**Kick-off: room-service robot for hotels**

Hotels lose night staff to single-item deliveries. We will build a wheeled delivery robot that takes orders from reception to the room door, riding the guest lifts by itself. Plan for 2,000 a year at a factory cost of about 2,500 US dollars.

**Cargo**
- Two orders a trip, 15 kg together and up to 9 kg in one; at least 35 litres in all.
- Each guest can reach only their own order. Access opens and closes by itself, and its leading edge presses a hand with at most 10 N.
- A spilled 0.3 litre drink stays in its compartment.

**Size**
- Turns on the spot within a 560 mm circle, so a guest can share the lift.
- At most 1,100 mm high and 65 kg empty.

**Driving**
- 1.2 m/s in corridors, 6 hours between charges.
- Lifts to EN 81-20: sills up to 10 mm out of level, with gaps up to 35 mm. It may have to start from rest there.
- Ramps of 1:12, climbed and held fully laden, also without power.
- It stops before a downward stair met at full speed.
- While manoeuvring it may touch people or walls. It must notice a touch anywhere round its base, and stop.
- A sideways push of 50 N at the top, as from a hand, rocks it by at most 1 degree.
- Staff can push it away when its battery is dead.

**Surroundings**
- Indoors, on carpet, tile and polished stone.
- The existing wall dock gives 24 V class charging through two sprung contacts, 138 mm above the floor and 50 mm apart.
- It calls lifts and room telephones by radio.
- A hotel technician changes the battery or an electronic unit with hand tools.

**Our shop**

We assemble service machines by hand, one fitter to a station. We have no welders, and every mould must earn its place at this volume.

**Design reasoning**

## What the lift sill and the ramp ask

Laden, the robot weighs 55 + 15 = 70 kg, or 687 N. Three cases size the drive and the brakes:

- **Ramp:** 687 × sin 4.8° = 57 N.
- **10 mm step from rest:** a 65 mm castor needs 1.04 times its load. The front pair carries about 182 N, so 190 N.
- **Stair at 1.2 m/s:** it must see the edge from further off than it needs to stop.

Axes: x right, y back from the drive axle, z up from the floor.

## Turning in a lift, and seeing over a level floor

| Choice | Taken | Rejected, and why |
|---|---|---|
| Drive axle | In the middle of a round base | Axle 150 mm off centre: a 250 mm radius base sweeps 400 mm, an 800 mm circle |
| Springing | Drive wheels sprung, four castors rigid | Sprung castors tilt the lidar; 1° is 175 mm at 10 m |
| Castors | 65 mm | 50 mm needs 1.33 × 182 = 243 N at the step, more than the tyres grip; 75 mm with the same 20 mm trail reaches 248 mm from the axis, and the skirt's inside is at 247 |
| Motors | In the wheel hubs | Gearmotors inboard of the wheels take the width of the battery |
| Access | Two powered leaves | One door shows both orders; drawers need about 350 mm of powered slide each |
| Outer shells | Injection moulded | Thermoformed shells need trimming and bonded bosses on every robot |

The lidar sits in a 28 mm slit between base and cabinet, low enough to see suitcases. Four 20 mm spacers carry the cabinet across the slit, and a neck behind the lidar hides them.

## Keeping the tyres down

Each 165 mm hub wheel is clamped in a milled carrier that slides on two 12 mm guides, 90 mm apart. The wheel stands 47 mm outside the guides, so the carrier runs on 57 mm ball bushings, which don't bind under that overhang.

Two springs of 62 N and about 4.5 kg of unsprung mass put 168 N on each wheel. At a friction of 0.6 the tyres push with 2 × 168 × 0.6 = 202 N, against 190. More spring load would take weight off the castors.

| Axis | Needs | Has |
|---|---|---|
| Each drive wheel, at the step | 190 × 0.0825 / 2 = 7.8 N m | 8 rated, 15 peak |
| Both brakes, on the ramp | 57 N | 2 × 4 / 0.0825 = 97 N |
| Leaf, to squeeze its seal | 1.4 N m | 1.9 N m |
| Latch bolt, 8 mm stroke | its return spring | 4 N thrown out, 8 N drawn |

Sprung wheels alone would let the cabinet lean on the narrow castors. A 10 mm anti-roll bar joins the carriers. One degree of lean moves them 6.5 mm apart, and the bar answers with about 60 N m (estimate).

## Stairs, touches and a dead battery

The brakes are spring-applied. They stop 70 kg from 1.2 m/s in 1.2² × 70 / (2 × 97) = 0.52 m. A sensor in each ear, 792 mm up, looks 40° down and meets the floor 870 mm ahead of the front castors. That leaves 0.35 m for delay.

The skirts are the bumper. Eight rubber mounts carry them, reed switches open after 4 mm, and a ribbon switch runs round the foot. Manoeuvres are held to 0.15 m/s, which is 0.8 J; the mounts alone absorb 1.5 J in 12 mm. At 0.25 m/s it would be 2.2 J, and the brakes add 0.8 J to what the mounts take only if they close at once.

A held button frees both brakes, fed by a small primary pack when the main battery is flat.

## Two leaves on one rod

Both leaves swing on one 8 mm rod close behind the left jamb, so the gap at the hinge edge stays under 5 mm. Gooseneck arms reach round the jamb. A self-locking worm gearmotor drives each leaf through 18 and 15 teeth. Its clutch slips at 3.2 N m, so the leading edge presses with 3.2 × 15/18 / 0.326 = 8.2 N. At 102° the upper arm meets a steel stop on the frame, which spares the jamb.

The tubs behind hold about 24 and 18 litres. Foam seals each mouth to a raised sill.

## What 2,000 a year pays for

The cost aim settles the skirts: front and rear are one moulding, 4,000 a year from one mould, with different panels screwed in. Without welders, the frame is plates, posts and profile, held by screws.

| Pieces | Material | Process, and what it asks |
|---|---|---|
| Bottom plate, deck | S235, 6 and 4 mm | Laser, guide seats reamed, tapped, powder-coated with threads and seats masked |
| Floor plate, shelf, board stand | S235, 3 mm | Laser, bent, zinc; shelf reamed for rod and motor |
| Upper blocks | S235, 6 mm | Laser, reamed, tapped |
| Head plate, lidar saddle, leaf linings, board shelves | 5052-H32 | Laser, bent where needed; 4 mm inner radius on the head plate, reamed like the shelf |
| Back plate, battery guard, bar straps | DC01 | Laser, bent where needed |
| Skirt brackets, 16,000 a year | DC01 | Progressive die |
| Carriers, clamp caps | 6061-T6 | Milled |
| Posts, spacers | 6061-T6 | Sawn, tapped |
| Uprights, distance tubes | 6063-T6 | Sawn profile and tube |
| Guides, hinge rod | Hardened shaft steel | Cut, guides' spigots ground, ends tapped in the soft core |
| Hinge arms, leaf stops | C45, 8 mm | Laser, drilled; arms reamed, stops tapped |
| Gears; pinions; hinge bushes | C360 brass; 11SMnPb30; acetal | Turned, teeth hobbed |
| Springs, anti-roll bar | Spring steel | Coiled; bent |
| Shells, leaves, tubs | ABS, mostly 3 mm | Moulded; 1° draft on the tubs, 0.6° on bosses |
| Console; lenses and camera window | PC-ABS; PC | Moulded |

Bought: hub wheels, castors, bushings, gearmotors, latches, battery, computers, driver, sensors and screen.

## Leads, assembly and service

Motor leads leave through the hollow shafts and loop to the driver, with slack for the suspension. One trunk climbs on the left through 32 mm grommets. Shelf leads come down on the right, so both tubs draw out to the back. The router sits above the head plate, under the plastic console.

Build order: bottom plate, castors, wheel units, springs, battery, driver and computer, deck, power board, base cover, cabinet frame, leaves, side shells, console, tubs, back, skirts. The bare base can be driven before the cabinet goes on, with test plugs for the switches and sensors that are still missing. The heaviest group, both wheel units on their bar, is about 9 kg; whether one fitter can thread it onto four guides has to be tried.

For service, the rear skirt opens fuses and power board. Two screws free the board's stand, and computer and driver then draw out once their shelves are unscrewed. With its plug drawn from the power board, the front skirt off, the guard loosened and the front rubber stop unscrewed, the battery slides out.

## Check against the brief

| Target | Verdict |
|---|---|
| 560 mm circle | Met: 504 mm at the bumper strips, about 508 at the ears |
| 1,100 mm, 65 kg | Met: 974 mm; 55 kg by estimate |
| 15 kg, 9 kg in one, 35 litres | Met: 9 kg below, 6 above; about 42 litres |
| Separate access, by itself | Met: a leaf, motor and latch for each order |
| 10 N at the leading edge | To be tested: 8.2 N, more nearer the hinge, without the clutch's scatter and the moving leaf's blow. If it exceeds 10 N, the leaf must close slower and the clutch be set lower; the seal asks 1.4 × 18/15 = 1.7 N m of it |
| 0.3 litre spill | Met at rest and on ramps, missed at a full stop: both sills stand 18 mm above their tubs' floors. Facing down 1:12, with 1° of draft and the lower mouth's forward bow, which costs 1.5 mm on average, the lower tub holds 16.5² × 290 / (2 × 0.101) mm³ = 0.39 litres, and the upper one a little more. Sills of 7 and 15 mm would hold under 0.1 and barely 0.3. When the brakes stop it nearly empty, at 1.8 m/s², a spill leans as on a slope of 0.18; with the draft, and the bow now costing 3 mm, the lower tub holds 15² × 290 / (2 × 0.2) mm³ = 0.16 litres, and for up to 0.7 s only the leaf's open-cell foam stands before the rest. Sills of 24 mm would hold 21² × 290 / (2 × 0.2) mm³ = 0.32 litres; the wave has to be tested with them |
| 1.2 m/s | Met: 139 rpm; 160 W at 8 N m is 191 rpm |
| 6 hours | To be tested: 720 Wh allows 120 W on average |
| 10 mm step or 35 mm gap from rest | To be tested, each alone: 190 and 116 N against 202 at a friction of 0.6; polished stone or cargo pushed forward can use up the margin |
| Both together from rest | Missed: about 217 N; it must cross rolling. It needs 75 mm castors with 15 mm trail, which reach no further and ask 1.00 × 182 = 182 N; they raise the bottom plate about 10 mm, and with only a tenth in hand at a friction of 0.6, grip has to be tested as well as steering |
| 1:12 ramp | Met: for 57 N, the motors give 194 N rated and the brakes 97 N |
| Stair at full speed | To be tested: 0.52 m plus delay, 0.87 m seen |
| Touch and stop | Missed just after backing, when the reed switches can open too late, as told below. Otherwise to be tested: 0.8 J at 0.15 m/s, about half of what the mounts absorb alone |
| 50 N push, 1 degree | To be tested: 49 N m against about 60 |
| Pushed when dead | To be tested: the brakes must lift at 18 V |
| Dock | Place met: contacts 138 mm up, 50 apart. They lie 13 mm inside the bumper strip; the buyer must say if the dock's reach that far, and at what voltage it charges |
| Radio | To be tested in lifts |
| Carpet, tile, polished stone | To be tested: a full stop asks a friction of 97 / 336 = 0.29, and carpet drags on the wheels |
| Hand-tool service | To be tested: most units are screwed and plugged, but the screen and some sensors are taped in, and the front screws of the base shelves are hard to reach under the deck; failing that, hooks must replace these screws, and clips the tape |
| 2,500 dollars | Not costed; the shared skirt mould and weld-free frame serve it. Quotes must show the sum, and whether all 22 moulded shapes earn their moulds |

Dangers I don't accept. The model below lacks the 75 mm castors, the 24 mm sills, the moved mass and the earlier reed switches. Each of these changes, and each danger here, holds up its release:

- Empty, the brakes give 1.8 m/s², and the rear castors lift at about 1.9. Mass must move down or back until they stay down at the brakes' highest torque; further back, it loads them more at a sill.
- Just after backing, a front castor can point outward and leave the skirt only 4 mm of travel. So it creeps at 0.05 m/s until the castors swing round: 0.09 J, where the mounts take 1.5 × (4 / 12)² = 0.17 J. The reed switches must also open after 2 mm, not 4; a reed and magnet that do so have to be found by trial.
- The bumper is no guard at 1.2 m/s. It slows to manoeuvring speed before it reaches anyone whom lidar or camera sees. If either fails, the navigation computer falls silent, and the power board then cuts the drives. How soon they see a child has to be tested.

Trade-offs I accept:

- Without power, the compartments open only from the back.
- The base is open below, so it is for dry floors.

design.py (build123d, millimetres) builds the pieces and their assembly, and ends with product, the parts list, where each made piece names the folder of its shop programs. Its other words: bodies: what moves as one, the first standing still; joins: how the copies of a body hold; joints: a tree, each at 0 in the pose drawn; stops: copies that meet at the end of a range; couples: gears, screws, belts and cables; rolls: how it runs on the floor; springs: their two ends; cables: drawn only; order: each copy with the way it comes from, and how far; show: about six seconds of the product at work; along: threaded on before the wire is fixed; carries: the load of its use; yearly: how many are made in a year; spec: the ratings, loads, sizes and flows of such a product; drives: what moves each axis; tools: tool points with their payload. Part 1 of 4:

FILE: design.py
"""Hotel delivery robot: a round differential-drive base, a lidar slit, and a cabinet with two powered leaves under a faceted console."""

import functools
import math

from build123d import *


# Mouldings
WALL = 3
DRAFT = math.tan(math.radians(1))
SLIGHT_DRAFT = math.tan(math.radians(0.6))
SEAM = 0.4
LAP, LAP_T, SKIRT_LAP_TOP = 5, 1.4, 222  # the shells overlap at their upright seams, each with half its wall
TAPE = 0.15
BOSS_D, PILOT_D = 8.2, 3.3  # for 4.2 tapping screws
WELL_D = 11
CLEAR = {3: 3.4, 4: 4.5, 5: 5.5, 6: 6.6}
TAP_DRILL = {3: 2.5, 4: 3.3, 5: 4.2, 6: 5, 10: 8.5}
PITCH = {3: 0.5, 4: 0.7, 5: 0.8, 6: 1, 10: 1.5}
STUD_L, UNIT_TAP = 6, 8
CLINCH_HOLE, STANDOFF_HOLE = 5.4, 4.2  # for M4 clinch nuts and M3 clinch standoffs

# Skirts and base cover
BASE_R, SKIRT_Z, CREASE_Z, SHOULDER_R, BASE_TOP = 250, 35, 232, 244.5, 286
COVER_R, BRIM_Z = 242, BASE_TOP - WALL
SKIRT_TOP = BRIM_Z - 1  # the skirts slide under the cover's brim
PANEL_W, PANEL_Z, PANEL_R, PANEL_GAP = 164, (108, 273), 6, 0.8
PANEL_SCREWS = [(x, z) for x in (-71, 71) for z in (121, 232)]
PANEL_SEAT = 223
PORT_W, PORT_Z, PORT_Y = 108, (122, 240), 236  # flat pocket in the rear panel
CONTACT, CONTACT_X, CONTACT_Z, CONTACT_PITCH = (40, 16, 3), 25, 138, 24
FAN_AT, FAN_PITCH, FAN_T = (-17, 198), 50, 15  # 60 mm fan
SWITCH_AT, SOCKET_AT = (34, 215), (34, 180)
RECEIVER_AT, REAR_SENSOR_AT = (0, 157), (34, 157)  # it backs onto its dock by these
BAND_Z, BAND_T, BAND_LEAD_Z = (43, 59), 2, 51
NECK_R, NECK_APEX, NECK_END = 233, -158, (222, -66)  # closes the lidar's blind sector
COVER_SCREWS = [(s * x, y) for x, y in ((192, 15), (60, 170)) for s in (-1, 1)]
TRUNK_AT, TRUNK_D = (-180, 62), 32  # the trunk climbs on the left, clear of the liners' way out and of the boards

# Chassis
PLATE_R, PLATE_Z, PLATE_T = 234, 82, 6
DECK_R, DECK_Z, DECK_T = 229, 248, 4
PLATE_TOP, DECK_TOP = PLATE_Z + PLATE_T, DECK_Z + DECK_T
POST_D, POST_L, TAP_DEPTH = 16, DECK_Z - PLATE_TOP, 16
POSTS = [(s * x, y) for x, y in ((108, -190), (192, 100), (112, 190)) for s in (-1, 1)]  # the battery passes between the front pair; board stand and shelves pass between the rear pair
HARNESS_AT = (0, 203)  # the leads of all that hangs under the plate go down here
# The castors stand as far out as they can swivel inside the skirt; driving forward, they touch 160 ahead of the axle and 160 behind it.
CASTORS = [(s * x, y) for x, y in ((62, -180), (103, 140)) for s in (-1, 1)]
CASTOR_D, CASTOR_W, CASTOR_TRAIL, CASTOR_PLATE, CASTOR_PITCH, CASTOR_T = 65, 24, 20, 60, 46, 2.5
# For creeping, turning and backing, two drop sensors look down ahead of the front castors, two ahead of the drive wheels, and two at the back.
DROP_SENSORS = {f"{name} drop {side}": (s * x, y) for name, x, y in (("front", 23, -222), ("side", 185, -100), ("rear", 45, 215)) for side, s in (("left", -1), ("right", 1))}
DROP_PITCH = 37
FLOOR_LIGHTS = [(-116, -168), (-122, -108), (122, -108), (116, -168)]

MOUNT_D, MOUNT_H = 15, 20
BRACKET_T, BRACKET_W, BRACKET_RISE, BRACKET_REACH = 2, 16, 14, 41
BRACKET_AT, BRACKET_TOPS = (170, 163), (DECK_Z - MOUNT_H, PLATE_Z - MOUNT_H)  # x, and y of the boss's end; z of the upper and the lower ones
REED_REACH, REED_L, POT_MAGNET = 21, 15, (6, 4.5, 3)  # diameter, height and stud of the magnet
REED_Y = REED_REACH - BRACKET_AT[1]
REED_LEAD_X, REED_NOTCH_R = 200, 6  # the switches' lead climbs the skirt past a notch in the bottom plate

# Drive wheels and their suspension
WHEEL_D, WHEEL_W, TRACK = 165, 45, 370
AXLE_Z, AXLE_D, AXLE_FLATS, AXLE_END = WHEEL_D / 2, 16, 14, 116
BRAKE_D, BRAKE_Z = 84, (-7.5, 8.5)
GUIDE_X, GUIDE_Y, GUIDE_D = 138, 45, 12
GUIDE_SEAT, GUIDE_SPIGOT, GUIDE_WASHER = 10, (9.98, 5), (17, 6.4, 3)  # reamed holes in the bottom plate set the guides' pitch
DROOP, BUMP, DROOP_WASHER_T = 22, 15, 2  # the tyres stay down until the front castors stand 44 high
CARRIER_W, CARRIER_L, CARRIER_Z, CARRIER_H = 32, 122, 85, 67
CARRIER_STEP = PLATE_TOP + DROOP_WASHER_T + DROOP - CARRIER_Z  # its leg reaches down through the plate to the axle
CAP_L, CAP_H, CAP_GAP, CAP_PITCH, SLOT_PLAY = 48, 20, 1, 32, 0.2
BUSH_D, BUSH_L, BUSH_PLAY, BUSH_FLOOR, GUIDE_WAY = 21, 57, 0.02, 3, 14  # LM12LUU linear ball bushing
BUSH_Z = CARRIER_Z + CARRIER_STEP + BUSH_FLOOR
BLOCK_T, BLOCK_BORE, BLOCK_LEAD_IN, BLOCK_PITCH = 6, GUIDE_D + 0.03, 0.8, 40
SPRING_WASHER = (24, 13, 2.5)
SPRING_D, SPRING_WIRE, SPRING_COILS, SPRING_FREE = 18, 1.8, 11, 94.5
SPRING_Z = BUSH_Z + BUSH_L + SPRING_WASHER[2]
SPRING_L = DECK_Z - BLOCK_T - SPRING_Z
BUFFER_D, BUFFER_H = 20, 15
BUMP_POST_L = DECK_Z - BLOCK_T - BUFFER_H - BUMP - CARRIER_Z - CARRIER_H
# A torsion bar ties the two carriers together with 60 N m a degree of roll, so that the robot leans on the wheels' track and not on the castors'.
ROLL_BAR_D, ROLL_BAR_X, ROLL_BAR_Y, ROLL_BAR_BEND, ROLL_BAR_TIP = 10, 102, 100, 20, 15
BAR_BUSH, BAR_BUSH_L, BAR_BUSH_X = 16, 20, 70
STRAP_T, STRAP_FOOT, STRAP_PITCH = 2, 18, 40
ROD_END_Z, ROD_END_D, ROD_END_L, ROD_END_NUT = 120, 10, 48, (16, 5)  # rod ends M10 to ISO 12240-4, series K
ROLL_BAR_Z = PLATE_TOP + BAR_BUSH / 2
ROLL_ARM, ROLL_ARM_ANGLE = math.hypot(ROLL_BAR_Y, ROD_END_Z - ROLL_BAR_Z), math.degrees(math.atan2(ROD_END_Z - ROLL_BAR_Z, ROLL_BAR_Y))

# Battery and the boards in the base
BATTERY, BATTERY_Y = (150, 230, 130), -70
PAD, PAD_R = (130, 110), 5
PAD_T, PAD_SHEET = 4, 6  # the foam as squeezed, and as cut
GUARD_T, GUARD_L, GUARD_FOOT = 1.5, 110, 20
GUARD_TOP = PLATE_TOP + BATTERY[2] + PAD_T + GUARD_T
GUARD_SCREWS = [(x, BATTERY_Y + y) for x in (-88, 88) for y in (-42, 42)]
BATTERY_STOPS = [(0, BATTERY_Y + s * (BATTERY[1] + BUFFER_D) / 2) for s in (-1, 1)]
RACK_Y, RACK, RACK_T, RACK_PITCH, RACK_FOOT, RACK_STEP = 105, (176, 106), 1.5, (162, 92), 20, 40
DRIVER, COMPUTER, UNIT_PITCH = (150, 97, 31), (150, 110, 46), (130, 70)  # the ports of both face left and right
BOARD_T, BOARD_HOLE, STANDOFF_L = 1.6, 3.2, 12
RESERVE, RESERVE_AT, RESERVE_PITCH = (70, 36, 36), (140, 122), 82  # frees the brakes when the battery is dead
# The power board stands upright behind the shelves, with its plugs, its fuses and the feet of its stand toward the rear skirt.
STAND_Y, STAND_T, STAND_FOOT, STAND_SCREWS = 163, 3, (30, 39), [(-70, 193), (70, 193)]
POWER_BOARD, POWER_Z = (180, 130), 170
MAIN_FUSE_AT, FUSE_PEG = (-60, 19), 2.4
POWER_HOLES = [(x, y) for y in (-60, 60) for x in (-85, 0, 85)] + [(-10, 0)]
DOOR_BOARD, DOOR_PITCH = (140, 80), (130, 70)
LIGHT_BOARD, LIGHT_PLUG_X = (36, 14), 14
XT60_PITCH = 7.2
UNDER_PLATE = ["floor lights right", "side drop right", "front drop right", "rear drop right", "rear bumper", "front bumper", "rear drop left", "front drop left", "side drop left", "floor lights left"]
POWER_PLUGS = {
    "battery": (-60, 38),
    "driver": (-60, -32),
    **{name: (x, 57) for name, x in (("fan", -34), ("dock receiver", -22), ("rear sensor", -11), ("main switch", 14), ("socket", 30), ("dock", 46), ("battery data", 68))},
    **{name: (x, y) for name, x, y in (("trunk", 55, 20), ("stop", 72, 31), ("computer", 68, 6), ("driver control", 68, -32), ("release", 83, 42), ("reserve", -38, -53))},
    **{name: (10 * k - 24, -51) for k, name in enumerate(UNDER_PLATE)},
}
DOOR_PLUGS = {
    **{name: (x, 34) for name, x in (("lower motor", -52), ("lower shut", -37), ("belt left", -26), ("oval sensor", -15), ("belt right", -4), ("lower latch", 5), ("trunk", 21), ("lower lamp", 37), ("upper lamp", 46), ("screen", 55))},
    **{name: (x, -34) for name, x in (("upper motor", -50), ("upper shut", -33), ("upper latch", 50))},
    **{f"{name} {side}": (x, y) for name, y in (("cliff sensor", -10), ("ear lamp", 2), ("side lamp", 14)) for side, x in (("left", -64), ("right", 64))},
    "router": (-64, 24),
}

# Lidar and slit
LIDAR_Y, LIDAR_D, LIDAR_HEAD_D, LIDAR_H, LIDAR_HEAD_H = -195, 62, 50, 30, 19
LIDAR_Z, LIDAR_HOLES = 262, (30, 30)
SADDLE, SADDLE_T, SADDLE_FOOT, SADDLE_PITCH = (56, 44), 2, 22, 88  # the lidar's bracket hangs in a notch of the deck
FOOT_R, FOOT_Z, FOOT_TOP = 243, 314, 332
SPACER_D, SPACERS = 20, [(x, y) for y in (-70, 140) for x in (-120, 120)]

# Cabinet skin. Rows: z, front, half width, back, and the centres (x, y) of the front and the rear corner
CORNER_R = 35
CABINET = [
    (280, 241, 241, 241, 148, 144, 146, 146),
    (330, 241, 241, 241, 148, 144, 146, 146),
    (360, 232, 238, 236, 150.5, 145, 146, 146),
    (400, 214, 231, 226, 150, 145, 146, 147),
    (440, 204, 224, 217, 150, 145, 145, 148),
    (500, 203, 213, 209, 150, 145, 145, 148),
    (560, 203, 201, 207, 150, 145, 145, 148),
    (600, 203, 195, 207, 150, 145, 145, 148),
    (650, 203, 195, 207, 150, 145, 145, 148),
    (700, 203, 197, 207, 150, 145, 146, 148),
    (770, 203, 202, 207, 151, 145, 150, 146),
    (860, 203, 208, 207, 152, 144.5, 157, 141),
    (1010, 203, 212, 207, 153, 144, 164, 135),
]
SHELL_Z, SIDE_Y = FOOT_TOP + SEAM, 140
RIM = [(-300, 858), (-172, 858), (71, 951), (SIDE_Y - 5, 932), (300, 932)]  # y, z of the shells' upper edge
SIDE_SCREW_Z = (510, 745)
REAR_SCREWS = [(x, z) for x in (-70, 70) for z in (420, 615, 812)]
STOP_Z, STOP_SEAT, STOP_HOLE = 890, 197, 22.3  # 22 mm panel hole
RELEASE_X, RELEASE_HOLE = -51, 16.2  # the brake release, in a 16 mm panel hole beside the stop button
SPEAKER_X, SPEAKER_Z, SPEAKER_D, SPEAKER_SEAT = 90, 888, 40, 190

# Leaves, belt and camera window
LEAF_W, SIDE_GAP, END_GAP = 320, 4, 2.5
LEAF_BOTTOM, LEAF_TOP = (358, 341), (828, 844)  # z at the corners and in the middle
SILL_SEAM_X = 150
BELT_Z, BELT_H, BELT_T, BAR_H = 623, 25, 2.5, 28
SIDE_BELT_END = (30, 665)
OVAL, OVAL_T, OVAL_RIM, OVAL_SINK = (84, 50), 3.5, 7, 1
VISOR_W, VISOR_Z, VISOR_T = (108, 127), (832, 839), 2.3  # z of its lower edge at the corners and in the middle
REBATE, OPENING_W = 5.5, 304
SEAL_W, SEAL_T = 3, 3.5  # squeezed by 29 %, which takes 1.4 N m at the hinge
SENSOR_D, SENSOR_L, SENSOR_WAY = 14, 18, 12

# Ears
EAR_X, EAR_Y, EAR_Z, EAR_KNEE, EAR_SLOPE = 240, (-86, 8), 768, 842, 58
EAR_WINDOW, EAR_WINDOW_AT = (19, 46, 1.5), (219, 803)
# A cliff sensor behind each window looks 40 degrees down, at the floor 870 ahead of the front castors; with its delay, a stop from 1.2 m/s takes 630
CLIFF_SENSOR, CLIFF_TILT, CLIFF_Z, CLIFF_BACK, CLIFF_RIB_T = (16, 14, 6), 40, 792.5, 19, 1.6
LAMP_Y, LAMP_UP, LAMP_D, LAMP_H = -36, 33, 52, 14
EAR_SCREWS, EAR_SEAT = [(-45, 795), (-15, 822)], 221
EAR_LAMP_AT, EAR_LEADS = (-30, 858), (-60, 858)

# Console. Rows: y, half width and height of the middle facet, fall of the side facets
CONSOLE = [(-230, 112, 875, 0.44), (71, 130, 974, 0.2), (230, 105, 942, 0.12)]
BROW_Y, BROW_Z, LIP_H, OVERHANG = -149, 902, 6, 1.5
SCREEN, SCREEN_Y, GLASS_T = (206, 128), -48, 1.1
SCREEN_BODY = (184, 115, 6)  # 8 inch 16:10 panel behind the cover glass
CONSOLE_POSTS = [(s * x, y, length) for x, y, length in ((140, -62, 80), (140, 128, 120)) for s in (-1, 1)]  # x, y, length of the standoff

# Cabinet frame
FRAME_T, ALLOY_BEND_R = 3, 4
FLOOR_R, FLOOR_Z, SHELF_Z, HEAD_Z = 237, 326, 608, 826
FLOOR_TOP, HEAD_TOP, SPACER_L = FLOOR_Z + FRAME_T, HEAD_Z + FRAME_T, FLOOR_Z - DECK_TOP
UPRIGHT, UPRIGHT_X, UPRIGHT_Y, UPRIGHT_L = 20, 166, (-35, 100), HEAD_Z - FLOOR_TOP
UPRIGHTS = [(s * UPRIGHT_X, y) for y in UPRIGHT_Y for s in (-1, 1)]
SILL_SCREWS = [(x, -176, 340) for x in (-135, 135)]
BAR_SCREWS = [(x, -182, BELT_Z + 1) for x in (-28, 28)]
BROW_SCREWS = [(x, -165, 849) for x in (-124, 124)]
FOOT_SCREWS = [(s * x, y) for x, y in ((70, -140), (200, 45)) for s in (-1, 1)]
FOOT_HOLE = 4.8  # M4 to ISO 273 coarse, for the inserts of the wide moulded foot
FLANGE_H = 25
BACK_Y, BACK_W, BACK_T = 178, 180, 1.5
BACK_SCREWS = [(x, z) for z in (342, 842) for x in (-60, 60)]
LINER_W, LINER_BACK, LINER_R = 302, 165, 15
LINER_BUFFERS, LINER_BUFFER_D, LINER_BUFFER_H = [(-70, -70), (70, -70)], 15, 25
LINER_GAP, SILL_SEAL_T = 2, 3  # sealed to the surround's sill, each tub holds a spill of 1.5 litres on the level, and of about 0.4 facing down 1:12
CLIP = (34, 20, 12)
CARGO_LAMP, CARGO_LAMP_X, CARGO_LAMP_DROP = (60, 20, 8), 100, 30
# The camera looks 30 degrees down. Its field of 58 degrees reaches from level to the floor 0.45 m before the skirt.
CAMERA, CAMERA_PITCH, CAMERA_TILT, CAMERA_UP, CAMERA_TAB = (60, 17, 13), 45, 30, 39, (70, 48)
CAMERA_WINDOW, CAMERA_WINDOW_Z, CAMERA_PLUG = (84, 28), 854, (18, 10)
WIRE_D, LEAD_D = 10, 20  # holes that pass a two-pole plug bare, and any small plug through a grommet
SHELF_LEADS_AT, SIDE_LEADS_AT, HEAD_TRUNK_AT, TRUNK_X = (163, -72), [(-163, 20), (163, 20)], (-160, TRUNK_AT[1]), -166
HEAD_COMPUTER_AT, HEAD_COMPUTER_PITCH, DOOR_BOARD_AT = (50, 60), (110, 60), (-55, -40)
ROUTER, ROUTER_AT, ROUTER_PITCH = (80, 60, 22), (-65, 125), 92  # above all metal, under the plastic console

# Door gear
# The rod stands close behind the jamb, so that a leaf's hinge edge follows the cabinet's corner: the gap stays under 5 through the whole swing.
HINGE, ROD_D, LEAF_SWING, LEAF_OPEN = (-166, -161), 8, 102, 100  # degrees to the stop, and as far as the motor opens
LEAF_RELIEF, JAMB_R, ROD_ROOM, HUB_ROOM = 16.8, 15.8, 7, 9  # radii about the rod
ARM_T, ARM_HUB_D, ARM_BORE, NECK_RADII, SPOKE_W = 8, 17, 11, (34, 42), 9
ARM_SCREW_X, ARM_FOOT = (-114, -98), 7
ARM_RISE, ARM_DROP = 59, 32  # lower arm above the plate below, upper arm under the plate above
LEAF_STOP_X, LEAF_STOP_Y, LEAF_STOP_H, LEAF_STOP_SCREW_Y, LEAF_STOP_TAP = -140, (-172, -118), 22, (-150, -125), 12
NOSE_R = 8  # of shelf and head plate, round the rod
LINING_Y, LINING_T, LINING_X = -174, 2, (-128, 140)
MODULE, GEAR_TEETH, PINION_TEETH, TOOTH_W, TOOTH_DROP, BACKLASH = 1, 15, 18, 8, 17, 0.1
MOTOR_ANGLE, MOTOR_SHAFT_D, MOTOR_H = 80, 6, 22
MOTOR_REACH = MODULE * (GEAR_TEETH + PINION_TEETH) / 2
MOTOR_AT = (HINGE[0] + MOTOR_REACH * math.cos(math.radians(MOTOR_ANGLE)), HINGE[1] + MOTOR_REACH * math.sin(math.radians(MOTOR_ANGLE)))
MOTOR_HOLES = [(x, y) for x in (-10, 10) for y in (20, 31)]
PINION_HUB_D, PINION_BORE, PINION_ANGLE = 15, MOTOR_SHAFT_D + 0.02, MOTOR_ANGLE + 180 / PINION_TEETH
ROD_BORE, MOTOR_SEAT, MOTOR_PILOT = ROD_D + 0.1, 10, (9.97, 2.5)  # reamed in one jig, these hold the gears' distance within 0.12
ROD_L, DISTANCE_TUBE, DISTANCE_PLAY = UPRIGHT_L + FRAME_T + 2, (12, 1.5), 0.2
LATCH_AT, LATCH_PITCH, BOLT_D, BOLT_DROP, BOLT_STROKE = (105, -138), 34, 6, 20, 8  # the bolt passes the tongue by 4, and clears it by 2 when drawn
TONGUE_W, TONGUE_END = 22, 10
# A leaf always closes until a Hall switch finds the magnet in its tongue. The motor's encoder counts the swing from there, whatever the clutch has slipped.
SHUT_AT, SHUT_D, SHUT_HOLE, SHUT_L, MAGNET = (LATCH_AT[0], -151), 5, 5.1, 10, (4, 2)
LEVELS = {"lower": (FLOOR_TOP, SHELF_Z), "upper": (SHELF_Z + FRAME_T, HEAD_Z)}  # top of the plate below, underside of the plate above
OPENINGS = {"lower": (373, SHELF_Z - 12), "upper": (655, HEAD_Z - 12)}  # the sills stand 18 above the liners' floors

ON = (Align.CENTER, Align.CENTER, Align.MIN)
UNDER = (Align.CENTER, Align.CENTER, Align.MAX)
UP, DOWN, FRONT, BACK, LEFT, RIGHT = (0, 0, 1), (0, 0, -1), (0, -1, 0), (0, 1, 0), (-1, 0, 0), (1, 0, 0)


# ---------------------------------------------------------------- Shapes that several pieces use


def facing(at, way, x_dir=None):
    """The place at a point, with its z along way."""
    return Plane(at, x_dir=x_dir or (BACK if abs(way[0]) == 1 else RIGHT), z_dir=way).location


def grid(pitch, at=(0, 0)):
    return [(at[0] + sx * pitch[0] / 2, at[1] + sy * pitch[1] / 2) for sy in (-1, 1) for sx in (-1, 1)]


def turned(*points):
    """A round solid about z from the points (r, z) of its section."""
    with BuildPart() as part:
        with BuildSketch(Plane.XZ):
            Polygon(*points, align=None)
        revolve(axis=Axis.Z)
    return part.part


def block(x, y, z):
    """A box between two values on each axis."""
    return Solid.make_box(x[1] - x[0], y[1] - y[0], z[1] - z[0], Plane((x[0], y[0], z[0])))


def boss(at, way, length=60):
    """A drafted screw boss whose end is at a point; it runs along way into the wall."""
    r, bore, taper = BOSS_D / 2, PILOT_D / 2, length * SLIGHT_DRAFT
    return facing(at, way) * turned((bore + 0.5, 0), (r, 0), (r + taper, length), (bore - taper, length), (bore, 0.5))


def insert_boss(at, way):
    """A boss for an M4 heat-set insert, whose end is at a point; it runs along way into the wall."""
    return facing(at, way) * turned((2.5, 0), (5, 0), (5.4, 30), (2.2, 30), (2.5, 6))


def well(at, way, depth, d=WELL_D, length=70):
    """A drafted pocket with its flat floor at a point, open along way, and grown by depth."""
    r = d / 2 + depth
    return facing(at, way) * turned((0, -depth), (r, -depth), (r + (length + depth) * 2 * DRAFT, length), (0, length))


def pin(at, way, d, length=80):
    """A plain hole's room, to both sides of a point."""
    return facing(at, way) * turned((0, -length / 2), (d / 2, -length / 2), (d / 2, length / 2), (0, length / 2))


def slab(width, z, radius, grow=0.0):
    """A rounded rectangle between two heights, as seen from the front."""
    with BuildSketch() as sketch:
        with Locations((0, (z[0] + z[1]) / 2)):
            RectangleRounded(width + 2 * grow, z[1] - z[0] + 2 * grow, radius + grow)
    return sketch.sketch


def drafted(outline, grow, at, front=260, back=150, slope=SLIGHT_DRAFT):
    """The room along y behind outline(grow), which is true to size at -at and widens toward the front."""
    return Solid.make_loft([(Plane.XZ.offset(y) * outline(grow + (y - at) * slope)).faces()[0].outer_wire() for y in (back, front)], ruled=True)


def straight(sketch, front=260, back=100):
    """The room along y behind a sketch."""
    return Solid.extrude((Plane.XZ.offset(back) * sketch).faces()[0], (0, back - front, 0))


# ---------------------------------------------------------------- Cabinet skin


def row_at(z):
    """The cabinet's sizes at a height, on curves that pass through its rows and never overshoot them."""

    def rate(i, c):
        a, b = CABINET[max(0, min(i, len(CABINET) - 2)) :][:2]
        return (b[c] - a[c]) / (b[0] - a[0])

    def slope(i, c):
        p, q = rate(i - 1, c), rate(i, c)
        return 2 * p * q / (p + q) if p * q > 0 else 0

    k = max(0, min(len(CABINET) - 2, sum(row[0] <= z for row in CABINET) - 1))
    a, b = CABINET[k : k + 2]
    h = b[0] - a[0]
    t = (z - a[0]) / h
    return [(1 + 2 * t) * (1 - t) ** 2 * a[c] + t * (1 - t) ** 2 * h * slope(k, c) + t * t * (3 - 2 * t) * b[c] + t * t * (t - 1) * h * slope(k + 1, c) for c in range(1, 8)]


def centre_of(a, b, c):
    """The centre of the arc through three points, each a complex number."""
    w = (c - a) / (b - a)
    return a + (b - a) * (w - abs(w) ** 2) / (2j * w.imag)


def radius_at(z, angle, depth=0.0):
    """How far the skin lies from the robot's axis. A section is a front, two side and a rear arc with rounded corners."""
    front, half, back, fx, fy, bx, by = row_at(z)
    f, b, r = complex(fx, -fy), complex(bx, by), CORNER_R - depth
    way = complex(abs(math.cos(math.radians(angle))), math.sin(math.radians(angle)))
    fore, side, aft = centre_of(-f.conjugate(), (CORNER_R - front) * 1j, f), centre_of(f, half - CORNER_R, b), centre_of(b, (back - CORNER_R) * 1j, -b.conjugate())
    arcs = [(fore, abs(f - fore) + r), (f, r), (side, abs(f - side) + r), (b, r), (aft, abs(b - aft) + r)]
    ends = [p + (p - c) / abs(p - c) * r for p, c in ((f, fore), (f, side), (b, side), (b, aft))]
    centre, radius = arcs[sum(end.imag / abs(end) < way.imag for end in ends)]
    return (centre / way).real + math.sqrt(radius**2 - (centre / way).imag ** 2)


def section(z, radius):
    """A closed level curve through radius(angle)."""
    quarter = (0, 14, 26, 33, 37, 41, 45, 49, 53, 57, 64, 76)
    halves = [[start + q + a for q in (0, 90) for a in quarter] + [start + 180] for start in (0, 180)]
    return Wire([Edge.make_spline([Vector(radius(a), 0, z).rotate(Axis.Z, a) for a in half], parameters=half) for half in halves])


@functools.cache
def skin(depth=0.0):
    """The cabinet as one solid, depth under its outer face."""
    return Solid.make_loft([section(z, lambda a: radius_at(z, a, depth)) for z in range(290, 1000, 26)])


@functools.cache
def waist(depth, z=(BELT_Z - 40, BELT_Z + 40)):
    """The upright part of the skin at the belt."""
    return Solid.extrude(Face(section(z[0], lambda a: radius_at(BELT_Z, a, depth))), (0, 0, z[1] - z[0]))


def under_rim(lift=0.0):
    """All that lies below the seam between the shells and the console."""
    with BuildPart() as part:
        with BuildSketch(Plane.YZ):
            Polygon((RIM[0][0], 250), (RIM[-1][0], 250), *[(y, z + lift) for y, z in RIM[::-1]], align=None)
        extrude(amount=300, both=True)
    return part.part


def shell_room(x, y):
    return under_rim() & block(x, y, (SHELL_Z, 1000))


def across(y):
    """All of the cabinet's room between two values of y."""
    return block((-260, 260), y, (300, 980))


def leaf_outline(level, grow=0.0, gap=(0, 0)):
    """A leaf as seen from the front: straight at the belt, arched at its far end."""
    (corner, middle), way = (LEAF_TOP, 1) if level == "upper" else (LEAF_BOTTOM, -1)
    x, end = LEAF_W / 2 + gap[0] + grow, way * (gap[1] + grow)
    belt = BELT_Z + way * (BAR_H / 2 + END_GAP) - end
    with BuildSketch() as sketch:
        with BuildLine():
            Polyline((-x, corner + end), (-x, belt), (x, belt), (x, corner + end))
            ThreePointArc((x, corner + end), (0, middle + end), (-x, corner + end))
        make_face()
        fillet(sketch.vertices(), 3 + gap[1] + grow)
    return sketch.sketch


def visor_outline(grow=0.0, top=RIM[0][1]):
    """The camera window: a trapezoid under the console's edge, arched below like the leaf."""
    corner, middle = (z - grow for z in VISOR_Z)
    lean = (VISOR_W[1] - VISOR_W[0]) / 2 / (RIM[0][1] - VISOR_Z[0])
    low, high = VISOR_W[0] / 2 + grow, VISOR_W[0] / 2 + grow + lean * (top - corner)
    with BuildSketch() as sketch:
        with BuildLine():
            Polyline((low, corner), (high, top), (-high, top), (-low, corner))
            ThreePointArc((-low, corner), (0, middle), (low, corner))
        make_face()
        fillet(sketch.vertices().group_by(Axis.Y)[0], 3 + grow)
    return sketch.sketch


def side_belt_outline(height, start, end):
    """A band on the side that climbs from the belt toward the back, with a round end."""
    a, b = Vector(-SIDE_Y, BELT_Z), Vector(*SIDE_BELT_END)
    with BuildSketch() as sketch:
        SlotCenterPoint(a + (b - a) * ((start + end) / 2), a + (b - a) * end, height)
    return Solid.extrude((Plane.YZ.offset(170) * sketch.sketch).faces()[0], (60, 0, 0))


# ---------------------------------------------------------------- Cabinet shells


def surround_form(depth):
    """The front of the skin with the rebates for the leaves and the camera window."""
    rebates = [drafted(functools.partial(leaf_outline, level, gap=(SIDE_GAP, END_GAP)), depth, 180) for level in LEVELS]
    rebates[1] = rebates[1].fuse(drafted(functools.partial(visor_outline, top=880), depth + SEAM, 200))
    return skin(depth).cut(*[room - skin(depth + REBATE) for room in rebates])


def jamb_rooms():
    """What the left jamb gives up: inside to the rod, the hubs and the gears, and at its lip to the leaves' edges."""
    hubs = [(ROD_ROOM, (LEAF_BOTTOM[1], LEAF_TOP[1]))]
    for level, (_, above) in LEVELS.items():
        low, high = arm_heights(level)
        hubs += [(HUB_ROOM, (low - 1, low + ARM_T + 1)), (HUB_ROOM, (high - 1, above + FRAME_T + 1))]
    lips = [(LEAF_BOTTOM[0] - END_GAP, BELT_Z - BAR_H / 2), (BELT_Z + BAR_H / 2, LEAF_TOP[0] + END_GAP)]
    lip = block((-ROD_ROOM, ROD_D / 2), (-2 * JAMB_R, 0), (0, RIM[0][1]))
    return [Pos(*HINGE) * room for room in [tube(2 * r, 0, z) for r, z in hubs] + [tube(3 * JAMB_R, 2 * JAMB_R, z) & lip for z in lips]]


def make_surround():
    room = shell_room((-260, 260), (-260, -SIDE_Y - SEAM))
    with BuildPart() as part:
        add(surround_form(0) & room)
        add(surround_form(WALL).cut(*[boss(at, FRONT) for at in SILL_SCREWS + BAR_SCREWS + BROW_SCREWS]), mode=Mode.SUBTRACT)
        add(across((-SIDE_Y - LAP - SEAM, -120)) & skin(LAP_T), mode=Mode.SUBTRACT)  # laps over the side shells
        for z in OPENINGS.values():
            add(straight(slab(OPENING_W, z, 12)), mode=Mode.SUBTRACT)
        with BuildSketch(Plane.XZ.offset(150)):
            with Locations((0, CAMERA_WINDOW_Z)):
                RectangleRounded(*CAMERA_WINDOW, 4)  # the depth camera looks through here
            with Locations((-100, BELT_Z), (100, BELT_Z)):
                SlotOverall(106, 5)  # and the belt's lamps through here
            with Locations((0, BELT_Z)):
                Circle(SENSOR_D / 2 + 0.05)
        extrude(amount=100, mode=Mode.SUBTRACT)
        add([block((x - SEAM, x + SEAM), (-260, -150), (FOOT_TOP, LEAF_BOTTOM[0])) - skin(0.6) for x in (-SILL_SEAM_X, SILL_SEAM_X)], mode=Mode.SUBTRACT)
        add(jamb_rooms(), mode=Mode.SUBTRACT)
    return part.part


def side_form(depth):
    """The right side of the skin with the two hollow studs that carry the ear."""
    return skin(depth).fuse(*[well((EAR_SEAT - WALL, y, z), LEFT, WALL - depth, length=24) for y, z in EAR_SCREWS])


@functools.cache
def make_side_shell_right():
    bosses = [boss((UPRIGHT_X + UPRIGHT / 2, y, z), RIGHT) for y in UPRIGHT_Y for z in SIDE_SCREW_Z]
    with BuildPart() as part:
        add(side_form(0) & shell_room((150, 260), (-SIDE_Y - LAP, SIDE_Y + LAP)))
        add(side_form(WALL).cut(*bosses), mode=Mode.SUBTRACT)
        add([across(y) - skin(WALL - LAP_T) for y in ((-160, -SIDE_Y), (SIDE_Y, 160))], mode=Mode.SUBTRACT)  # leaves the tongues under surround and rear shell
        add(side_belt_outline(5, 0.08, 0.97), mode=Mode.SUBTRACT)
        with BuildSketch(Plane.YZ.offset(190)):
            with Locations(*EAR_SCREWS):
                Circle(CLEAR[4] / 2)
            with Locations(EAR_LEADS):
                Circle(6)
        extrude(amount=50, mode=Mode.SUBTRACT)
    return part.part


def make_side_shell_left():
    with BuildPart() as part:
        add(make_side_shell_right())
        mirror(about=Plane.YZ, mode=Mode.REPLACE)
    return part.part


def rear_form(depth):
    """The back of the skin with the wells for its screws, the stop button and the brake release"""
    wells = [well((x, BACK_Y + BACK_T + WALL, z), BACK, depth) for x, z in REAR_SCREWS]
    return skin(depth).cut(*wells, well((0, STOP_SEAT, STOP_Z), BACK, depth, d=52), well((RELEASE_X, STOP_SEAT, STOP_Z), BACK, depth, d=24))


def make_rear_shell():
    r = SPEAKER_D / 2
    ring = turned((r - 2, 0), (r - 0.4, 0), (r, 30), (r - 2.4, 30))
    grille = [(6 * (i + j / 2), 6 * j * math.sin(math.pi / 3)) for i in range(-2, 3) for j in range(-2, 3) if abs(i + j) < 3]
    with BuildPart() as part:
        add(rear_form(0) & shell_room((-260, 260), (SIDE_Y + SEAM, 260)))
        add(rear_form(WALL).cut(*[facing((x, SPEAKER_SEAT, SPEAKER_Z), BACK) * ring for x in (-SPEAKER_X, SPEAKER_X)]), mode=Mode.SUBTRACT)
        add(across((120, SIDE_Y + LAP + SEAM)) & skin(LAP_T), mode=Mode.SUBTRACT)  # laps over the side shells
        with BuildSketch(Plane.XZ.offset(-170)):
            with Locations(*REAR_SCREWS):
                Circle(CLEAR[4] / 2)
            with Locations((0, STOP_Z)):
                Circle(STOP_HOLE / 2)
            with Locations((RELEASE_X, STOP_Z)):
                Circle(RELEASE_HOLE / 2)
            with Locations((-SPEAKER_X, SPEAKER_Z), (SPEAKER_X, SPEAKER_Z)), Locations(*grille):
                Circle(1.5)
        extrude(amount=-50, mode=Mode.SUBTRACT)
    return part.part


def foot_form(depth):
    with BuildPart() as part:
        with BuildSketch(Plane.XZ) as profile:
            rise = FOOT_TOP - FOOT_Z - depth
            Polygon((0, FOOT_Z + depth), (FOOT_R - depth - rise * 3 * DRAFT, FOOT_Z + depth), (FOOT_R - depth, FOOT_TOP), (0, FOOT_TOP), align=None)
            fillet(profile.vertices().group_by(Axis.Y)[0].sort_by(Axis.X)[-1], 6 - depth)
        revolve(axis=Axis.Z)
    return part.part


def rib(a, b, tip, root):
    """An upright rib from a to b, drafted from its root's height to its tip's."""
    a, b, height = Vector(*a, tip), Vector(*b, tip), root - tip
    half = 0.75 + abs(height) * SLIGHT_DRAFT
    with BuildPart() as part:
        with BuildSketch(Plane(a, x_dir=Vector(UP).cross(b - a), z_dir=b - a)):
            Polygon((-0.75, 0), (0.75, 0), (half, height), (-half, height), align=None)
        extrude(amount=(b - a).length)
    return part.part


def make_foot():
    """The dish under the cabinet, which is the roof of the slit."""
    ribs = [rib((x, -y), (x, y), FLOOR_Z, FOOT_Z) for x, y in ((-145, 205), (-35, 250), (35, 250), (145, 205))]
    collar = Pos(*TRUNK_AT, FOOT_Z) * turned((0, 0), (TRUNK_D / 2 + 2.2, 0), (TRUNK_D / 2 + 2, 3 * WALL), (0, 3 * WALL))  # keeps drips out of the base
    with BuildPart() as part:
        add(foot_form(0))
        add(foot_form(WALL).cut(collar, *ribs, *[insert_boss((x, y, FLOOR_Z), DOWN) for x, y in FOOT_SCREWS]), mode=Mode.SUBTRACT)
        with BuildSketch(Plane.XY.offset(FOOT_Z)):
            with Locations(*SPACERS):
                Circle(SPACER_D / 2 + 0.5)
        extrude(amount=WALL, mode=Mode.SUBTRACT)
        add(well((*TRUNK_AT, FOOT_Z - 1), UP, 0, TRUNK_D, 4 * WALL), mode=Mode.SUBTRACT)
    return part.part


# ---------------------------------------------------------------- Leaves, liners and belt


def arm_heights(level):
    """The undersides of a leaf's two hinge arms."""
    below, above = LEVELS[level]
    return below + ARM_RISE, above - ARM_DROP


def lining_span(level):
    return OPENINGS[level][0] + 6, OPENINGS[level][1] - 6


def arm_screws(level):
    return [(x, z + ARM_T / 2) for z in arm_heights(level) for x in ARM_SCREW_X]


def lining_screws(level):
    low, high = lining_span(level)
    return [(LATCH_AT[0], low + 12), (LATCH_AT[0], high - 12)]


def leaf(level):
    """The outer skin of a leaf, with a rim rib and bosses for its lining."""
    frame = lambda grow: Pos(sum(LINING_X) / 2, 0) * slab(LINING_X[1] - LINING_X[0], lining_span(level), 8, grow)
    rim = drafted(frame, -2, -LINING_Y, back=-LINING_Y) - drafted(frame, -3.4, -LINING_Y, 265, 170, -SLIGHT_DRAFT)
    bosses = [boss((x, LINING_Y, z), FRONT) for x, z in arm_screws(level) + lining_screws(level)]
    heel = block((HINGE[0], WALL - LEAF_W / 2), (-200, HINGE[1]), (LEAF_BOTTOM[1], LEAF_TOP[1])) - skin(REBATE - 1)  # a bead along the hinge edge
    with BuildPart() as part:
        add(skin(0) & straight(leaf_outline(level), back=160))
        add(skin(WALL).cut(rim, heel, *bosses), mode=Mode.SUBTRACT)
        with BuildSketch(Plane.XZ.offset(190)):
            with Locations((0, BELT_Z)):
                Ellipse(OVAL[0] / 2 + 1.5, OVAL[1] / 2 + 1.5)
            add(visor_outline(1))
        extrude(amount=30, mode=Mode.SUBTRACT)
        with Locations((*HINGE, BELT_Z)):
            Cylinder(LEAF_RELIEF, 600, mode=Mode.SUBTRACT)  # clears the jamb as the leaf swings
    return part.part


def make_upper_leaf():
    return leaf("upper")


def make_lower_leaf():
    return leaf("lower")


def liner_span(level):
    """The liner's outside, from its floor to its roof, at the mouth."""
    below, above = LEVELS[level]
    return below + LINER_BUFFER_H - 2, above - 4


def liner_screws(level):
    low, high = liner_span(level)
    return [(x, z) for z in (low + 35, high - 35) for x in (-45, 45)]


def liner_form(level, depth):
    with BuildPart() as part:
        add(drafted(lambda grow: slab(LINER_W, liner_span(level), LINER_R, grow), -depth, 185, 280, depth - LINER_BACK, DRAFT))
        fillet(part.edges().group_by(Axis.Y)[-1], 8 - depth)
    return part.part


def liner_slots(level, grow=0.0):
    """The room for the hinge arms, the leaf's stop, the latch bolt and the shut switch at the liner's mouth."""
    (low, high), side = arm_heights(level), LEAF_STOP_X + ARM_T / 2
    with BuildPart() as part:
        for z in ((low, low + ARM_T), (high, LEVELS[level][1])):
            for y, play in ((-200, 3 + grow), (LEAF_STOP_Y[1] + 3 + grow, 1.5 + grow)):
                with BuildSketch(Plane.XZ.offset(-y)):
                    Polygon((HINGE[0], z[0] - play), (side + play, z[0] - play), (side + play, z[1] + play), (HINGE[0], z[1] + play), align=None)
            loft(ruled=True)
        with BuildSketch(Plane.XY.offset(liner_span(level)[1] - 10)):
            with Locations((LATCH_AT[0], 0)):
                Polygon((-6.5 - grow, -200), (6.5 + grow, -200), (5 + grow, LATCH_AT[1] + 6 + grow), (-5 - grow, LATCH_AT[1] + 6 + grow), align=None)
        extrude(amount=30)
    return part.part


def liner(level):
    """A cargo tub whose mouth follows the skin"""
    (low, high), reach = liner_span(level), BACK_Y - LINER_BACK + 1
    with BuildPart() as part:
        add(liner_form(level, 0))
        add([boss((x, BACK_Y, z), FRONT, reach) for x, z in liner_screws(level)])
        add(facing((0, BACK_Y, (low + high) / 2), FRONT) * turned((0, 0), (2.1, 0), (2.3, reach), (0, reach)))  # sprue stub
        add(liner_form(level, WALL), mode=Mode.SUBTRACT)
        add(skin(REBATE + WALL + LINER_GAP), mode=Mode.INTERSECT)
        add(liner_slots(level), mode=Mode.SUBTRACT)
        add(pin((CARGO_LAMP_X, LINER_BACK, high - CARGO_LAMP_DROP), BACK, WIRE_D, 12), mode=Mode.SUBTRACT)
    return part.part


def make_upper_liner():
    return liner("upper")


def make_lower_liner():
    return liner("lower")


def make_belt_lens():
    """From the oval round the right corner; turned over, it serves on the left."""
    band = lambda grow: Pos(110, 0) * slab(200, (BELT_Z - BELT_H / 2, BELT_Z + BELT_H / 2), 2, grow)
    with BuildPart() as part:
        add(waist(-BELT_T - TAPE) & drafted(band, 0, 165, 220, SIDE_Y + SEAM, -SLIGHT_DRAFT))
        add(waist(-TAPE), mode=Mode.SUBTRACT)
        with BuildSketch(Plane.XZ.offset(190)):
            with Locations((0, BELT_Z)):
                Ellipse(OVAL[0] / 2 + SEAM, OVAL[1] / 2 + SEAM)
        extrude(amount=30, mode=Mode.SUBTRACT)
    return part.part


@functools.cache
def make_side_lens_right():
    with BuildPart() as part:
        add(side_belt_outline(BELT_H, -0.1, 1) & block((170, 230), (-SIDE_Y, SIDE_Y), (500, 800)))
        add(skin(-BELT_T - TAPE), mode=Mode.INTERSECT)
        add(skin(-TAPE), mode=Mode.SUBTRACT)
    return part.part


def make_side_lens_left():
    with BuildPart() as part:
        add(make_side_lens_right())
        mirror(about=Plane.YZ, mode=Mode.REPLACE)
    return part.part


def oval_plug(inset, draft):
    """The oval's outline, drawn in by inset, as a plug that tapers toward the front by draft."""
    with BuildPart() as part:
        for y, less in ((199, inset), (209, inset + draft)):
            with BuildSketch(Plane.XZ.offset(y)):
                with Locations((0, BELT_Z)):
                    Ellipse(OVAL[0] / 2 - less, OVAL[1] / 2 - less)
        loft(ruled=True)
    return part.part


def make_oval():
    """A sunk window in a raised rim."""
    with BuildPart() as part:
        add(oval_plug(0, 0.5))
        add(waist(-OVAL_T - TAPE), mode=Mode.INTERSECT)
        add(waist(-TAPE), mode=Mode.SUBTRACT)
        add(oval_plug(OVAL_RIM + 3, -4) - waist(OVAL_SINK - OVAL_T - TAPE), mode=Mode.SUBTRACT)
    return part.part


def make_visor():
    """The dark window before the depth camera."""
    with BuildPart() as part:
        add(straight(visor_outline(), back=180))
        add(skin(REBATE - TAPE - VISOR_T), mode=Mode.INTERSECT)
        add(skin(REBATE - TAPE), mode=Mode.SUBTRACT)
    return part.part


# ---------------------------------------------------------------- Ears


def on_slope(up, out=0.0):
    """A point on the ear's slope, up from its knee and out from its face."""
    c, s = math.cos(math.radians(EAR_SLOPE)), math.sin(math.radians(EAR_SLOPE))
    return EAR_X - up * c + out * s, LAMP_Y, EAR_KNEE + up * s + out * c


def ear_form(depth):
    """A pod that widens toward the shell, with its top sloping in and its upper front corner cut back."""
    with BuildPart() as part:
        for x in (EAR_X - depth, 190):
            grow = (EAR_X - x) * 2 * DRAFT - depth
            front, back, low, high = EAR_Y[0] - grow, EAR_Y[1] + grow, EAR_Z - grow, 904 + grow
            with BuildSketch(Plane.YZ.offset(x)) as outline:
                Polygon((front, low), (back, low), (back, high), (front + 28, high), (front, EAR_KNEE), align=None)
                fillet(outline.vertices().group_by(Axis.Y)[0], 12 + grow)
                fillet(outline.vertices().group_by(Axis.Y)[-1], 24 + grow)
        loft(ruled=True)
        split(bisect_by=Plane(on_slope(0, -depth), z_dir=Vector(on_slope(0, 1)) - Vector(on_slope(0))), keep=Keep.BOTTOM)
        outer = part.faces().sort_by(Axis.X)[-1]
        fillet(outer.edges().sort_by(Axis.Z)[:-1], 5 - depth)
    return part.part


def ear_face(sunk=0.0, z=EAR_WINDOW_AT[1]):
    """A point on the middle line of the ear's window, or behind it."""
    x = EAR_WINDOW_AT[0]
    return x, EAR_Y[0] - (EAR_X - x) * 2 * DRAFT + sunk, z


def cliff_seat():
    """The place of the cliff sensor on the drafted rib in the ear; it looks along z, through the hole behind the window."""
    look = Vector(FRONT).rotate(Axis.X, CLIFF_TILT)
    return facing(Vector(ear_face(0, CLIFF_Z)) - look * CLIFF_BACK, look, RIGHT) * Rot(0, -math.degrees(SLIGHT_DRAFT), 0)


def cliff_rib():
    """Stands on the ear's outer wall, and leans against its front."""
    tip, root = -CLIFF_SENSOR[0] / 2, EAR_X - WALL / 2 - EAR_WINDOW_AT[0]
    with BuildPart() as part:
        for x in (tip, root):
            grow = 2 * (x - tip) * SLIGHT_DRAFT
            low, back = -CLIFF_SENSOR[1] / 2 - grow, -CLIFF_RIB_T - grow
            with BuildSketch(Plane.YZ.offset(x)):
                Polygon((low, 0), (low, back), (2 * CLIFF_SENSOR[1], back), (2 * CLIFF_SENSOR[1], 0), align=None)
        loft(ruled=True)
    return cliff_seat() * part.part


@functools.cache
def make_ear_right():
    with BuildPart() as part:
        add(ear_form(0))
        add(ear_form(WALL).cut(cliff_rib(), *[boss((EAR_SEAT, y, z), RIGHT) for y, z in EAR_SCREWS]), mode=Mode.SUBTRACT)
        add(skin(-0.2), mode=Mode.SUBTRACT)
        with BuildSketch(Plane.YZ.offset(205)):
            with Locations(on_slope(LAMP_UP)[1:]):
                Ellipse(19, 15)
        extrude(amount=40, mode=Mode.SUBTRACT)
        add(pin(ear_face(0, CLIFF_Z), FRONT, SENSOR_D, 10), mode=Mode.SUBTRACT)
    return part.part


def make_ear_left():
    with BuildPart() as part:
        add(make_ear_right())
        mirror(about=Plane.YZ, mode=Mode.REPLACE)
    return part.part


def lamp_form(depth):
    radius = ((LAMP_D / 2) ** 2 + LAMP_H**2) / (2 * LAMP_H)
    with BuildPart() as part:
        with Locations((0, 0, LAMP_H - radius)):
            Sphere(radius - depth)
    return part.part

def make_ear_lens():
    with BuildPart() as part:
        add(lamp_form(0))
        add(lamp_form(2), mode=Mode.SUBTRACT)
        Cylinder(LAMP_D / 2 - 0.6, LAMP_D, align=ON, mode=Mode.INTERSECT)
    return part.part


def make_ear_window():
    with BuildPart() as part:
        with BuildSketch():
            RectangleRounded(*EAR_WINDOW[:2], 6)
        extrude(amount=EAR_WINDOW[2])
    return part.part


# ---------------------------------------------------------------- Console


def rim_height(y):
    (y0, z0), (y1, z1) = next(pair for pair in zip(RIM, RIM[1:]) if y <= pair[1][0])
    return z0 + (z1 - z0) * (y - y0) / (y1 - y0)


def console_form(depth):
    """Middle, side, rear and front facets over a drafted lip that follows the shells."""

    def lip(z, angle):
        rim = rim_height(radius_at(900, angle) * math.sin(math.radians(angle)))
        return radius_at(rim, angle, depth - OVERHANG) + (rim - z) * 1.5 * DRAFT

    with BuildPart() as roof:
        for y, half, top, fall in CONSOLE:
            z = top - depth * 1.06
            with BuildSketch(Plane.XZ.offset(-y)):
                Polygon((-240, 800), (240, 800), (240, z - fall * (240 - half)), (half, z), (-half, z), (-240, z - fall * (240 - half)), align=None)
        loft(ruled=True)
    low = RIM[0][1] + LIP_H
    with BuildPart() as brow:
        for t in (-0.4, 3.4):
            middle, ends = -204.5 + t * (BROW_Y + 204.5), -149 + t * 5
            with BuildSketch(Plane.XY.offset(low + t * (BROW_Z - low) - depth * 1.2)):
                with BuildLine():
                    Polyline((240, ends), (240, 240), (-240, 240), (-240, ends))
                    Bezier((-240, ends), (0, 2 * middle - ends), (240, ends))
                make_face()
        loft(ruled=True)
    return Solid.make_loft([section(z, functools.partial(lip, z)) for z in (852, 985)], ruled=True) & roof.part & brow.part


def screen_place():
    (y0, _, z0, _), (y1, _, z1, _) = CONSOLE[:2]
    return Location((0, SCREEN_Y, z0 + (z1 - z0) * (SCREEN_Y - y0) / (y1 - y0)), (math.degrees(math.atan2(z1 - z0, y1 - y0)), 0, 0))


def screen_room(size, floor):
    """An upright pocket over a rectangle that lies parallel to the screen."""
    with BuildSketch() as sketch:
        RectangleRounded(*size, 3)
    return Solid.extrude((screen_place() * Pos(0, 0, floor) * sketch.sketch).faces()[0], (0, 0, 12))


def make_console():
    with BuildPart() as part:
        add(console_form(0) - under_rim(SEAM))
        add(console_form(WALL).cut(*[insert_boss((x, y, HEAD_TOP + length), UP) for x, y, length in CONSOLE_POSTS]), mode=Mode.SUBTRACT)
        add(screen_room((SCREEN[0] + 0.6, SCREEN[1] + 1.2), -GLASS_T - TAPE), mode=Mode.SUBTRACT)
        add(screen_room((SCREEN[0] - 9, SCREEN[1] - 8), -6), mode=Mode.SUBTRACT)
    return part.part


# ---------------------------------------------------------------- Base shells


@functools.cache
def drum(depth=0.0):
    """The base as one solid, depth under its outer face."""
    with BuildPart() as part:
        with BuildSketch(Plane.XZ) as profile:
            Polygon((0, 10), (BASE_R - depth, 10), (BASE_R - depth, CREASE_Z), (SHOULDER_R - depth * 0.9, BASE_TOP - 2 - depth * 0.8), (0, BASE_TOP + 85 - depth), align=None)
            fillet(profile.vertices().sort_by(Axis.Y)[-2], 8.5 - depth)
        revolve(axis=Axis.Z)
    return part.part


def skirt_bosses():
    """The ends of the front skirt's bosses; their brackets hang on the mounts under the deck and under the bottom plate."""
    return [(s * BRACKET_AT[0], -BRACKET_AT[1], z - BRACKET_RISE) for z in BRACKET_TOPS for s in (-1, 1)]


def skirt_form(depth):
    rebate = drafted(lambda grow: slab(PANEL_W, PANEL_Z, PANEL_R, grow), depth + PANEL_GAP, 240) - drum(depth + WALL + 0.2)
    return drum(depth).cut(rebate, *[well((x, -PANEL_SEAT, z), FRONT, depth) for x, z in PANEL_SCREWS])


def make_skirt():
    """Half of the base; the front and the rear one are alike, and each one's tongue lies in the other's rebate."""
    inner, lean = BASE_R - WALL, LAP * DRAFT
    with BuildPart() as part:
        add(skirt_form(0) & block((-260, 260), (-260, -SEAM / 2), (SKIRT_Z, SKIRT_TOP)))
        add(skirt_form(WALL).cut(*[boss(at, FRONT) for at in skirt_bosses()]), mode=Mode.SUBTRACT)
        with BuildSketch(Plane.XY.offset(SKIRT_Z)):
            Polygon((inner + lean, -1), (inner + LAP_T, -1), (inner + LAP_T - lean, LAP), (inner + 2 * lean, LAP), align=None)
        extrude(amount=SKIRT_LAP_TOP - SKIRT_Z)
        with BuildSketch(Plane.XY.offset(SKIRT_Z)):
            Polygon((1 - inner, 0), (LAP_T - BASE_R - lean, 0), (LAP_T - BASE_R, -LAP - SEAM), (1 - inner, -LAP - SEAM), align=None)
        extrude(amount=CREASE_Z - 2 - SKIRT_Z, mode=Mode.SUBTRACT)
        with BuildSketch(Plane.XZ.offset(200)):
            add(slab(PORT_W + 10, (PORT_Z[0] - 6, PANEL_Z[1] - 10), 8))
            with Locations(*PANEL_SCREWS):
                Circle(CLEAR[4] / 2)
            with Locations((0, BAND_LEAD_Z)):
                Circle(WIRE_D / 2)
        extrude(amount=60, mode=Mode.SUBTRACT)
    return part.part


def panel(form):
    with BuildPart() as part:
        add(form(0) & straight(slab(PANEL_W, PANEL_Z, PANEL_R), back=200))
        add(form(WALL).cut(*[boss((x, -PANEL_SEAT, z), FRONT) for x, z in PANEL_SCREWS]), mode=Mode.SUBTRACT)
    return part.part


def make_front_panel():
    return panel(drum)


def port_form(depth):
    return drum(depth) - drafted(lambda grow: slab(PORT_W, PORT_Z, 6, grow), depth, PORT_Y, back=PORT_Y - depth, slope=3 * DRAFT)


def contact_screws():
    return [(s * CONTACT_X + x, CONTACT_Z) for s in (-1, 1) for x in (-CONTACT_PITCH / 2, CONTACT_PITCH / 2)]


def make_port_panel():
    """The rear panel, with the dock contacts and sensors, main switch, charge socket and fan"""
    with BuildPart() as part:
        add(panel(port_form))
        with BuildSketch(Plane.XZ.offset(PORT_Y)):
            with Locations(*contact_screws()):
                Circle(CLEAR[3] / 2)
            with Locations((-CONTACT_X, CONTACT_Z), (CONTACT_X, CONTACT_Z)):
                Circle(WIRE_D / 2)  # the leads are soldered to the contacts' backs
            with Locations(RECEIVER_AT, REAR_SENSOR_AT):
                Circle(SENSOR_D / 2 + 0.05)
            with Locations(*grid((FAN_PITCH, FAN_PITCH), FAN_AT)):
                Circle(CLEAR[4] / 2)
            for row in range(-3, 4):
                with Locations((FAN_AT[0], FAN_AT[1] + 7 * row)):
                    SlotOverall(2 * math.sqrt(27**2 - (7 * row) ** 2), 4)
            with Locations(SWITCH_AT):
                Rectangle(19.2, 12.9)  # 19 x 13 snap-in rocker
            with Locations(SOCKET_AT):
                Circle(8.1)  # GX16 socket
        extrude(amount=-WALL, mode=Mode.SUBTRACT)
    return part.part


def neck_form(depth):
    """The neck behind the lidar, which hides spacers and trunk."""
    top, (x, y) = FOOT_Z - SEAM - depth, NECK_END
    with BuildPart() as part:
        for z in (BRIM_Z - depth, top):
            grow = (BASE_TOP - z) * 3 * DRAFT - depth
            with BuildSketch(Plane.XY.offset(z)) as neck:
                with BuildLine():
                    end = Vector(x, y).normalized() * (NECK_R + grow) + Vector(0, -grow * 0.8)
                    Polyline((-end.X, end.Y), (0, NECK_APEX - grow * 1.08), (end.X, end.Y))
                    ThreePointArc((end.X, end.Y), (0, NECK_R + grow), (-end.X, end.Y))
                make_face()
                fillet(neck.vertices(), 14 + grow)
        loft(ruled=True)
        add([well((x, y, DECK_TOP + WALL), UP, depth) for x, y in COVER_SCREWS], mode=Mode.SUBTRACT)
    return part.part


def make_base_cover():
    """Its brim is the floor of the slit."""
    with BuildPart() as part:
        add(turned((0, BRIM_Z), (COVER_R, BRIM_Z), (COVER_R - 0.2, BRIM_Z + 1), (COVER_R - WALL, BASE_TOP), (0, BASE_TOP)))
        add(neck_form(0))
        add(neck_form(WALL), mode=Mode.SUBTRACT)
        for x, y in COVER_SCREWS:
            add(well((x, y, DECK_TOP + WALL), UP, WALL) & block((-250, 250), (-250, 250), (DECK_TOP, BASE_TOP)))
            add(well((x, y, DECK_TOP + WALL), UP, 0), mode=Mode.SUBTRACT)
        with BuildSketch(Plane.XY.offset(DECK_TOP)):
            with Locations(*COVER_SCREWS):
                Circle(CLEAR[4] / 2)
            with Locations(*SPACERS):
                Circle(SPACER_D / 2 + 0.5)
            with Locations(TRUNK_AT):
                Circle(TRUNK_D / 2)
            with Locations((0, LIDAR_Y)):
                Circle(LIDAR_D / 2 + 1)
        extrude(amount=FOOT_Z - DECK_TOP, mode=Mode.SUBTRACT)
    return part.part


# ---------------------------------------------------------------- Chassis


def flange(at, out, width, height, thickness, radius=None, angle=90):
    """A flange bent up from a plate's edge, to a radius of one thickness if none is given. at: where the middle of its outer face would meet the plate's underside."""
    t, r = thickness, radius or thickness
    back = (r + t) * math.tan(math.radians(angle / 2))
    on_leg = lambda along, inward: Vector(along, inward).rotate(Axis.Z, angle)
    with BuildPart() as part:
        with BuildSketch(Plane(at, x_dir=out, z_dir=Vector(out).cross(Vector(UP)))):
            with BuildLine():
                RadiusArc((-back, 0), on_leg(back, 0), -r - t)
                Polyline(on_leg(back, 0), on_leg(height, 0), on_leg(height, t), on_leg(back, t))
                RadiusArc(on_leg(back, t), (-back, t), r)
                Line((-back, t), (-back, 0))
            make_face()
        extrude(amount=width / 2, both=True)
    return part.part


def pierced(sketch, holes):
    """A sketch less its round holes, given as (diameter, places)."""
    with BuildSketch() as plate:
        add(sketch)
        for d, places in holes:
            with Locations(*places):
                Circle(d / 2, mode=Mode.SUBTRACT)
    return plate.sketch


GUIDES = [(x, y) for x in (-GUIDE_X, GUIDE_X) for y in (-GUIDE_Y, GUIDE_Y)]
PILLARS = [(-GUIDE_X, 0), (GUIDE_X, 0)]
CASTOR_SCREWS = [p for at in CASTORS for p in grid((CASTOR_PITCH, CASTOR_PITCH), at)]
DROP_SCREWS = [(x + s * DROP_PITCH / 2, y) for x, y in DROP_SENSORS.values() for s in (-1, 1)]
RACK_POSTS = grid(RACK_PITCH, (0, RACK_Y))
POWER_POSTS = [(-x, POWER_Z + y) for x, y in POWER_HOLES]
SADDLE_SCREWS = [(s * SADDLE_PITCH / 2, LIDAR_Y) for s in (-1, 1)]
BLOCK_SCREWS = grid((2 * GUIDE_X, BLOCK_PITCH))
BAR_BUSHES = [(s * BAR_BUSH_X, ROLL_BAR_Y) for s in (-1, 1)]
STRAP_SCREWS = grid((2 * BAR_BUSH_X, STRAP_PITCH), (0, ROLL_BAR_Y))
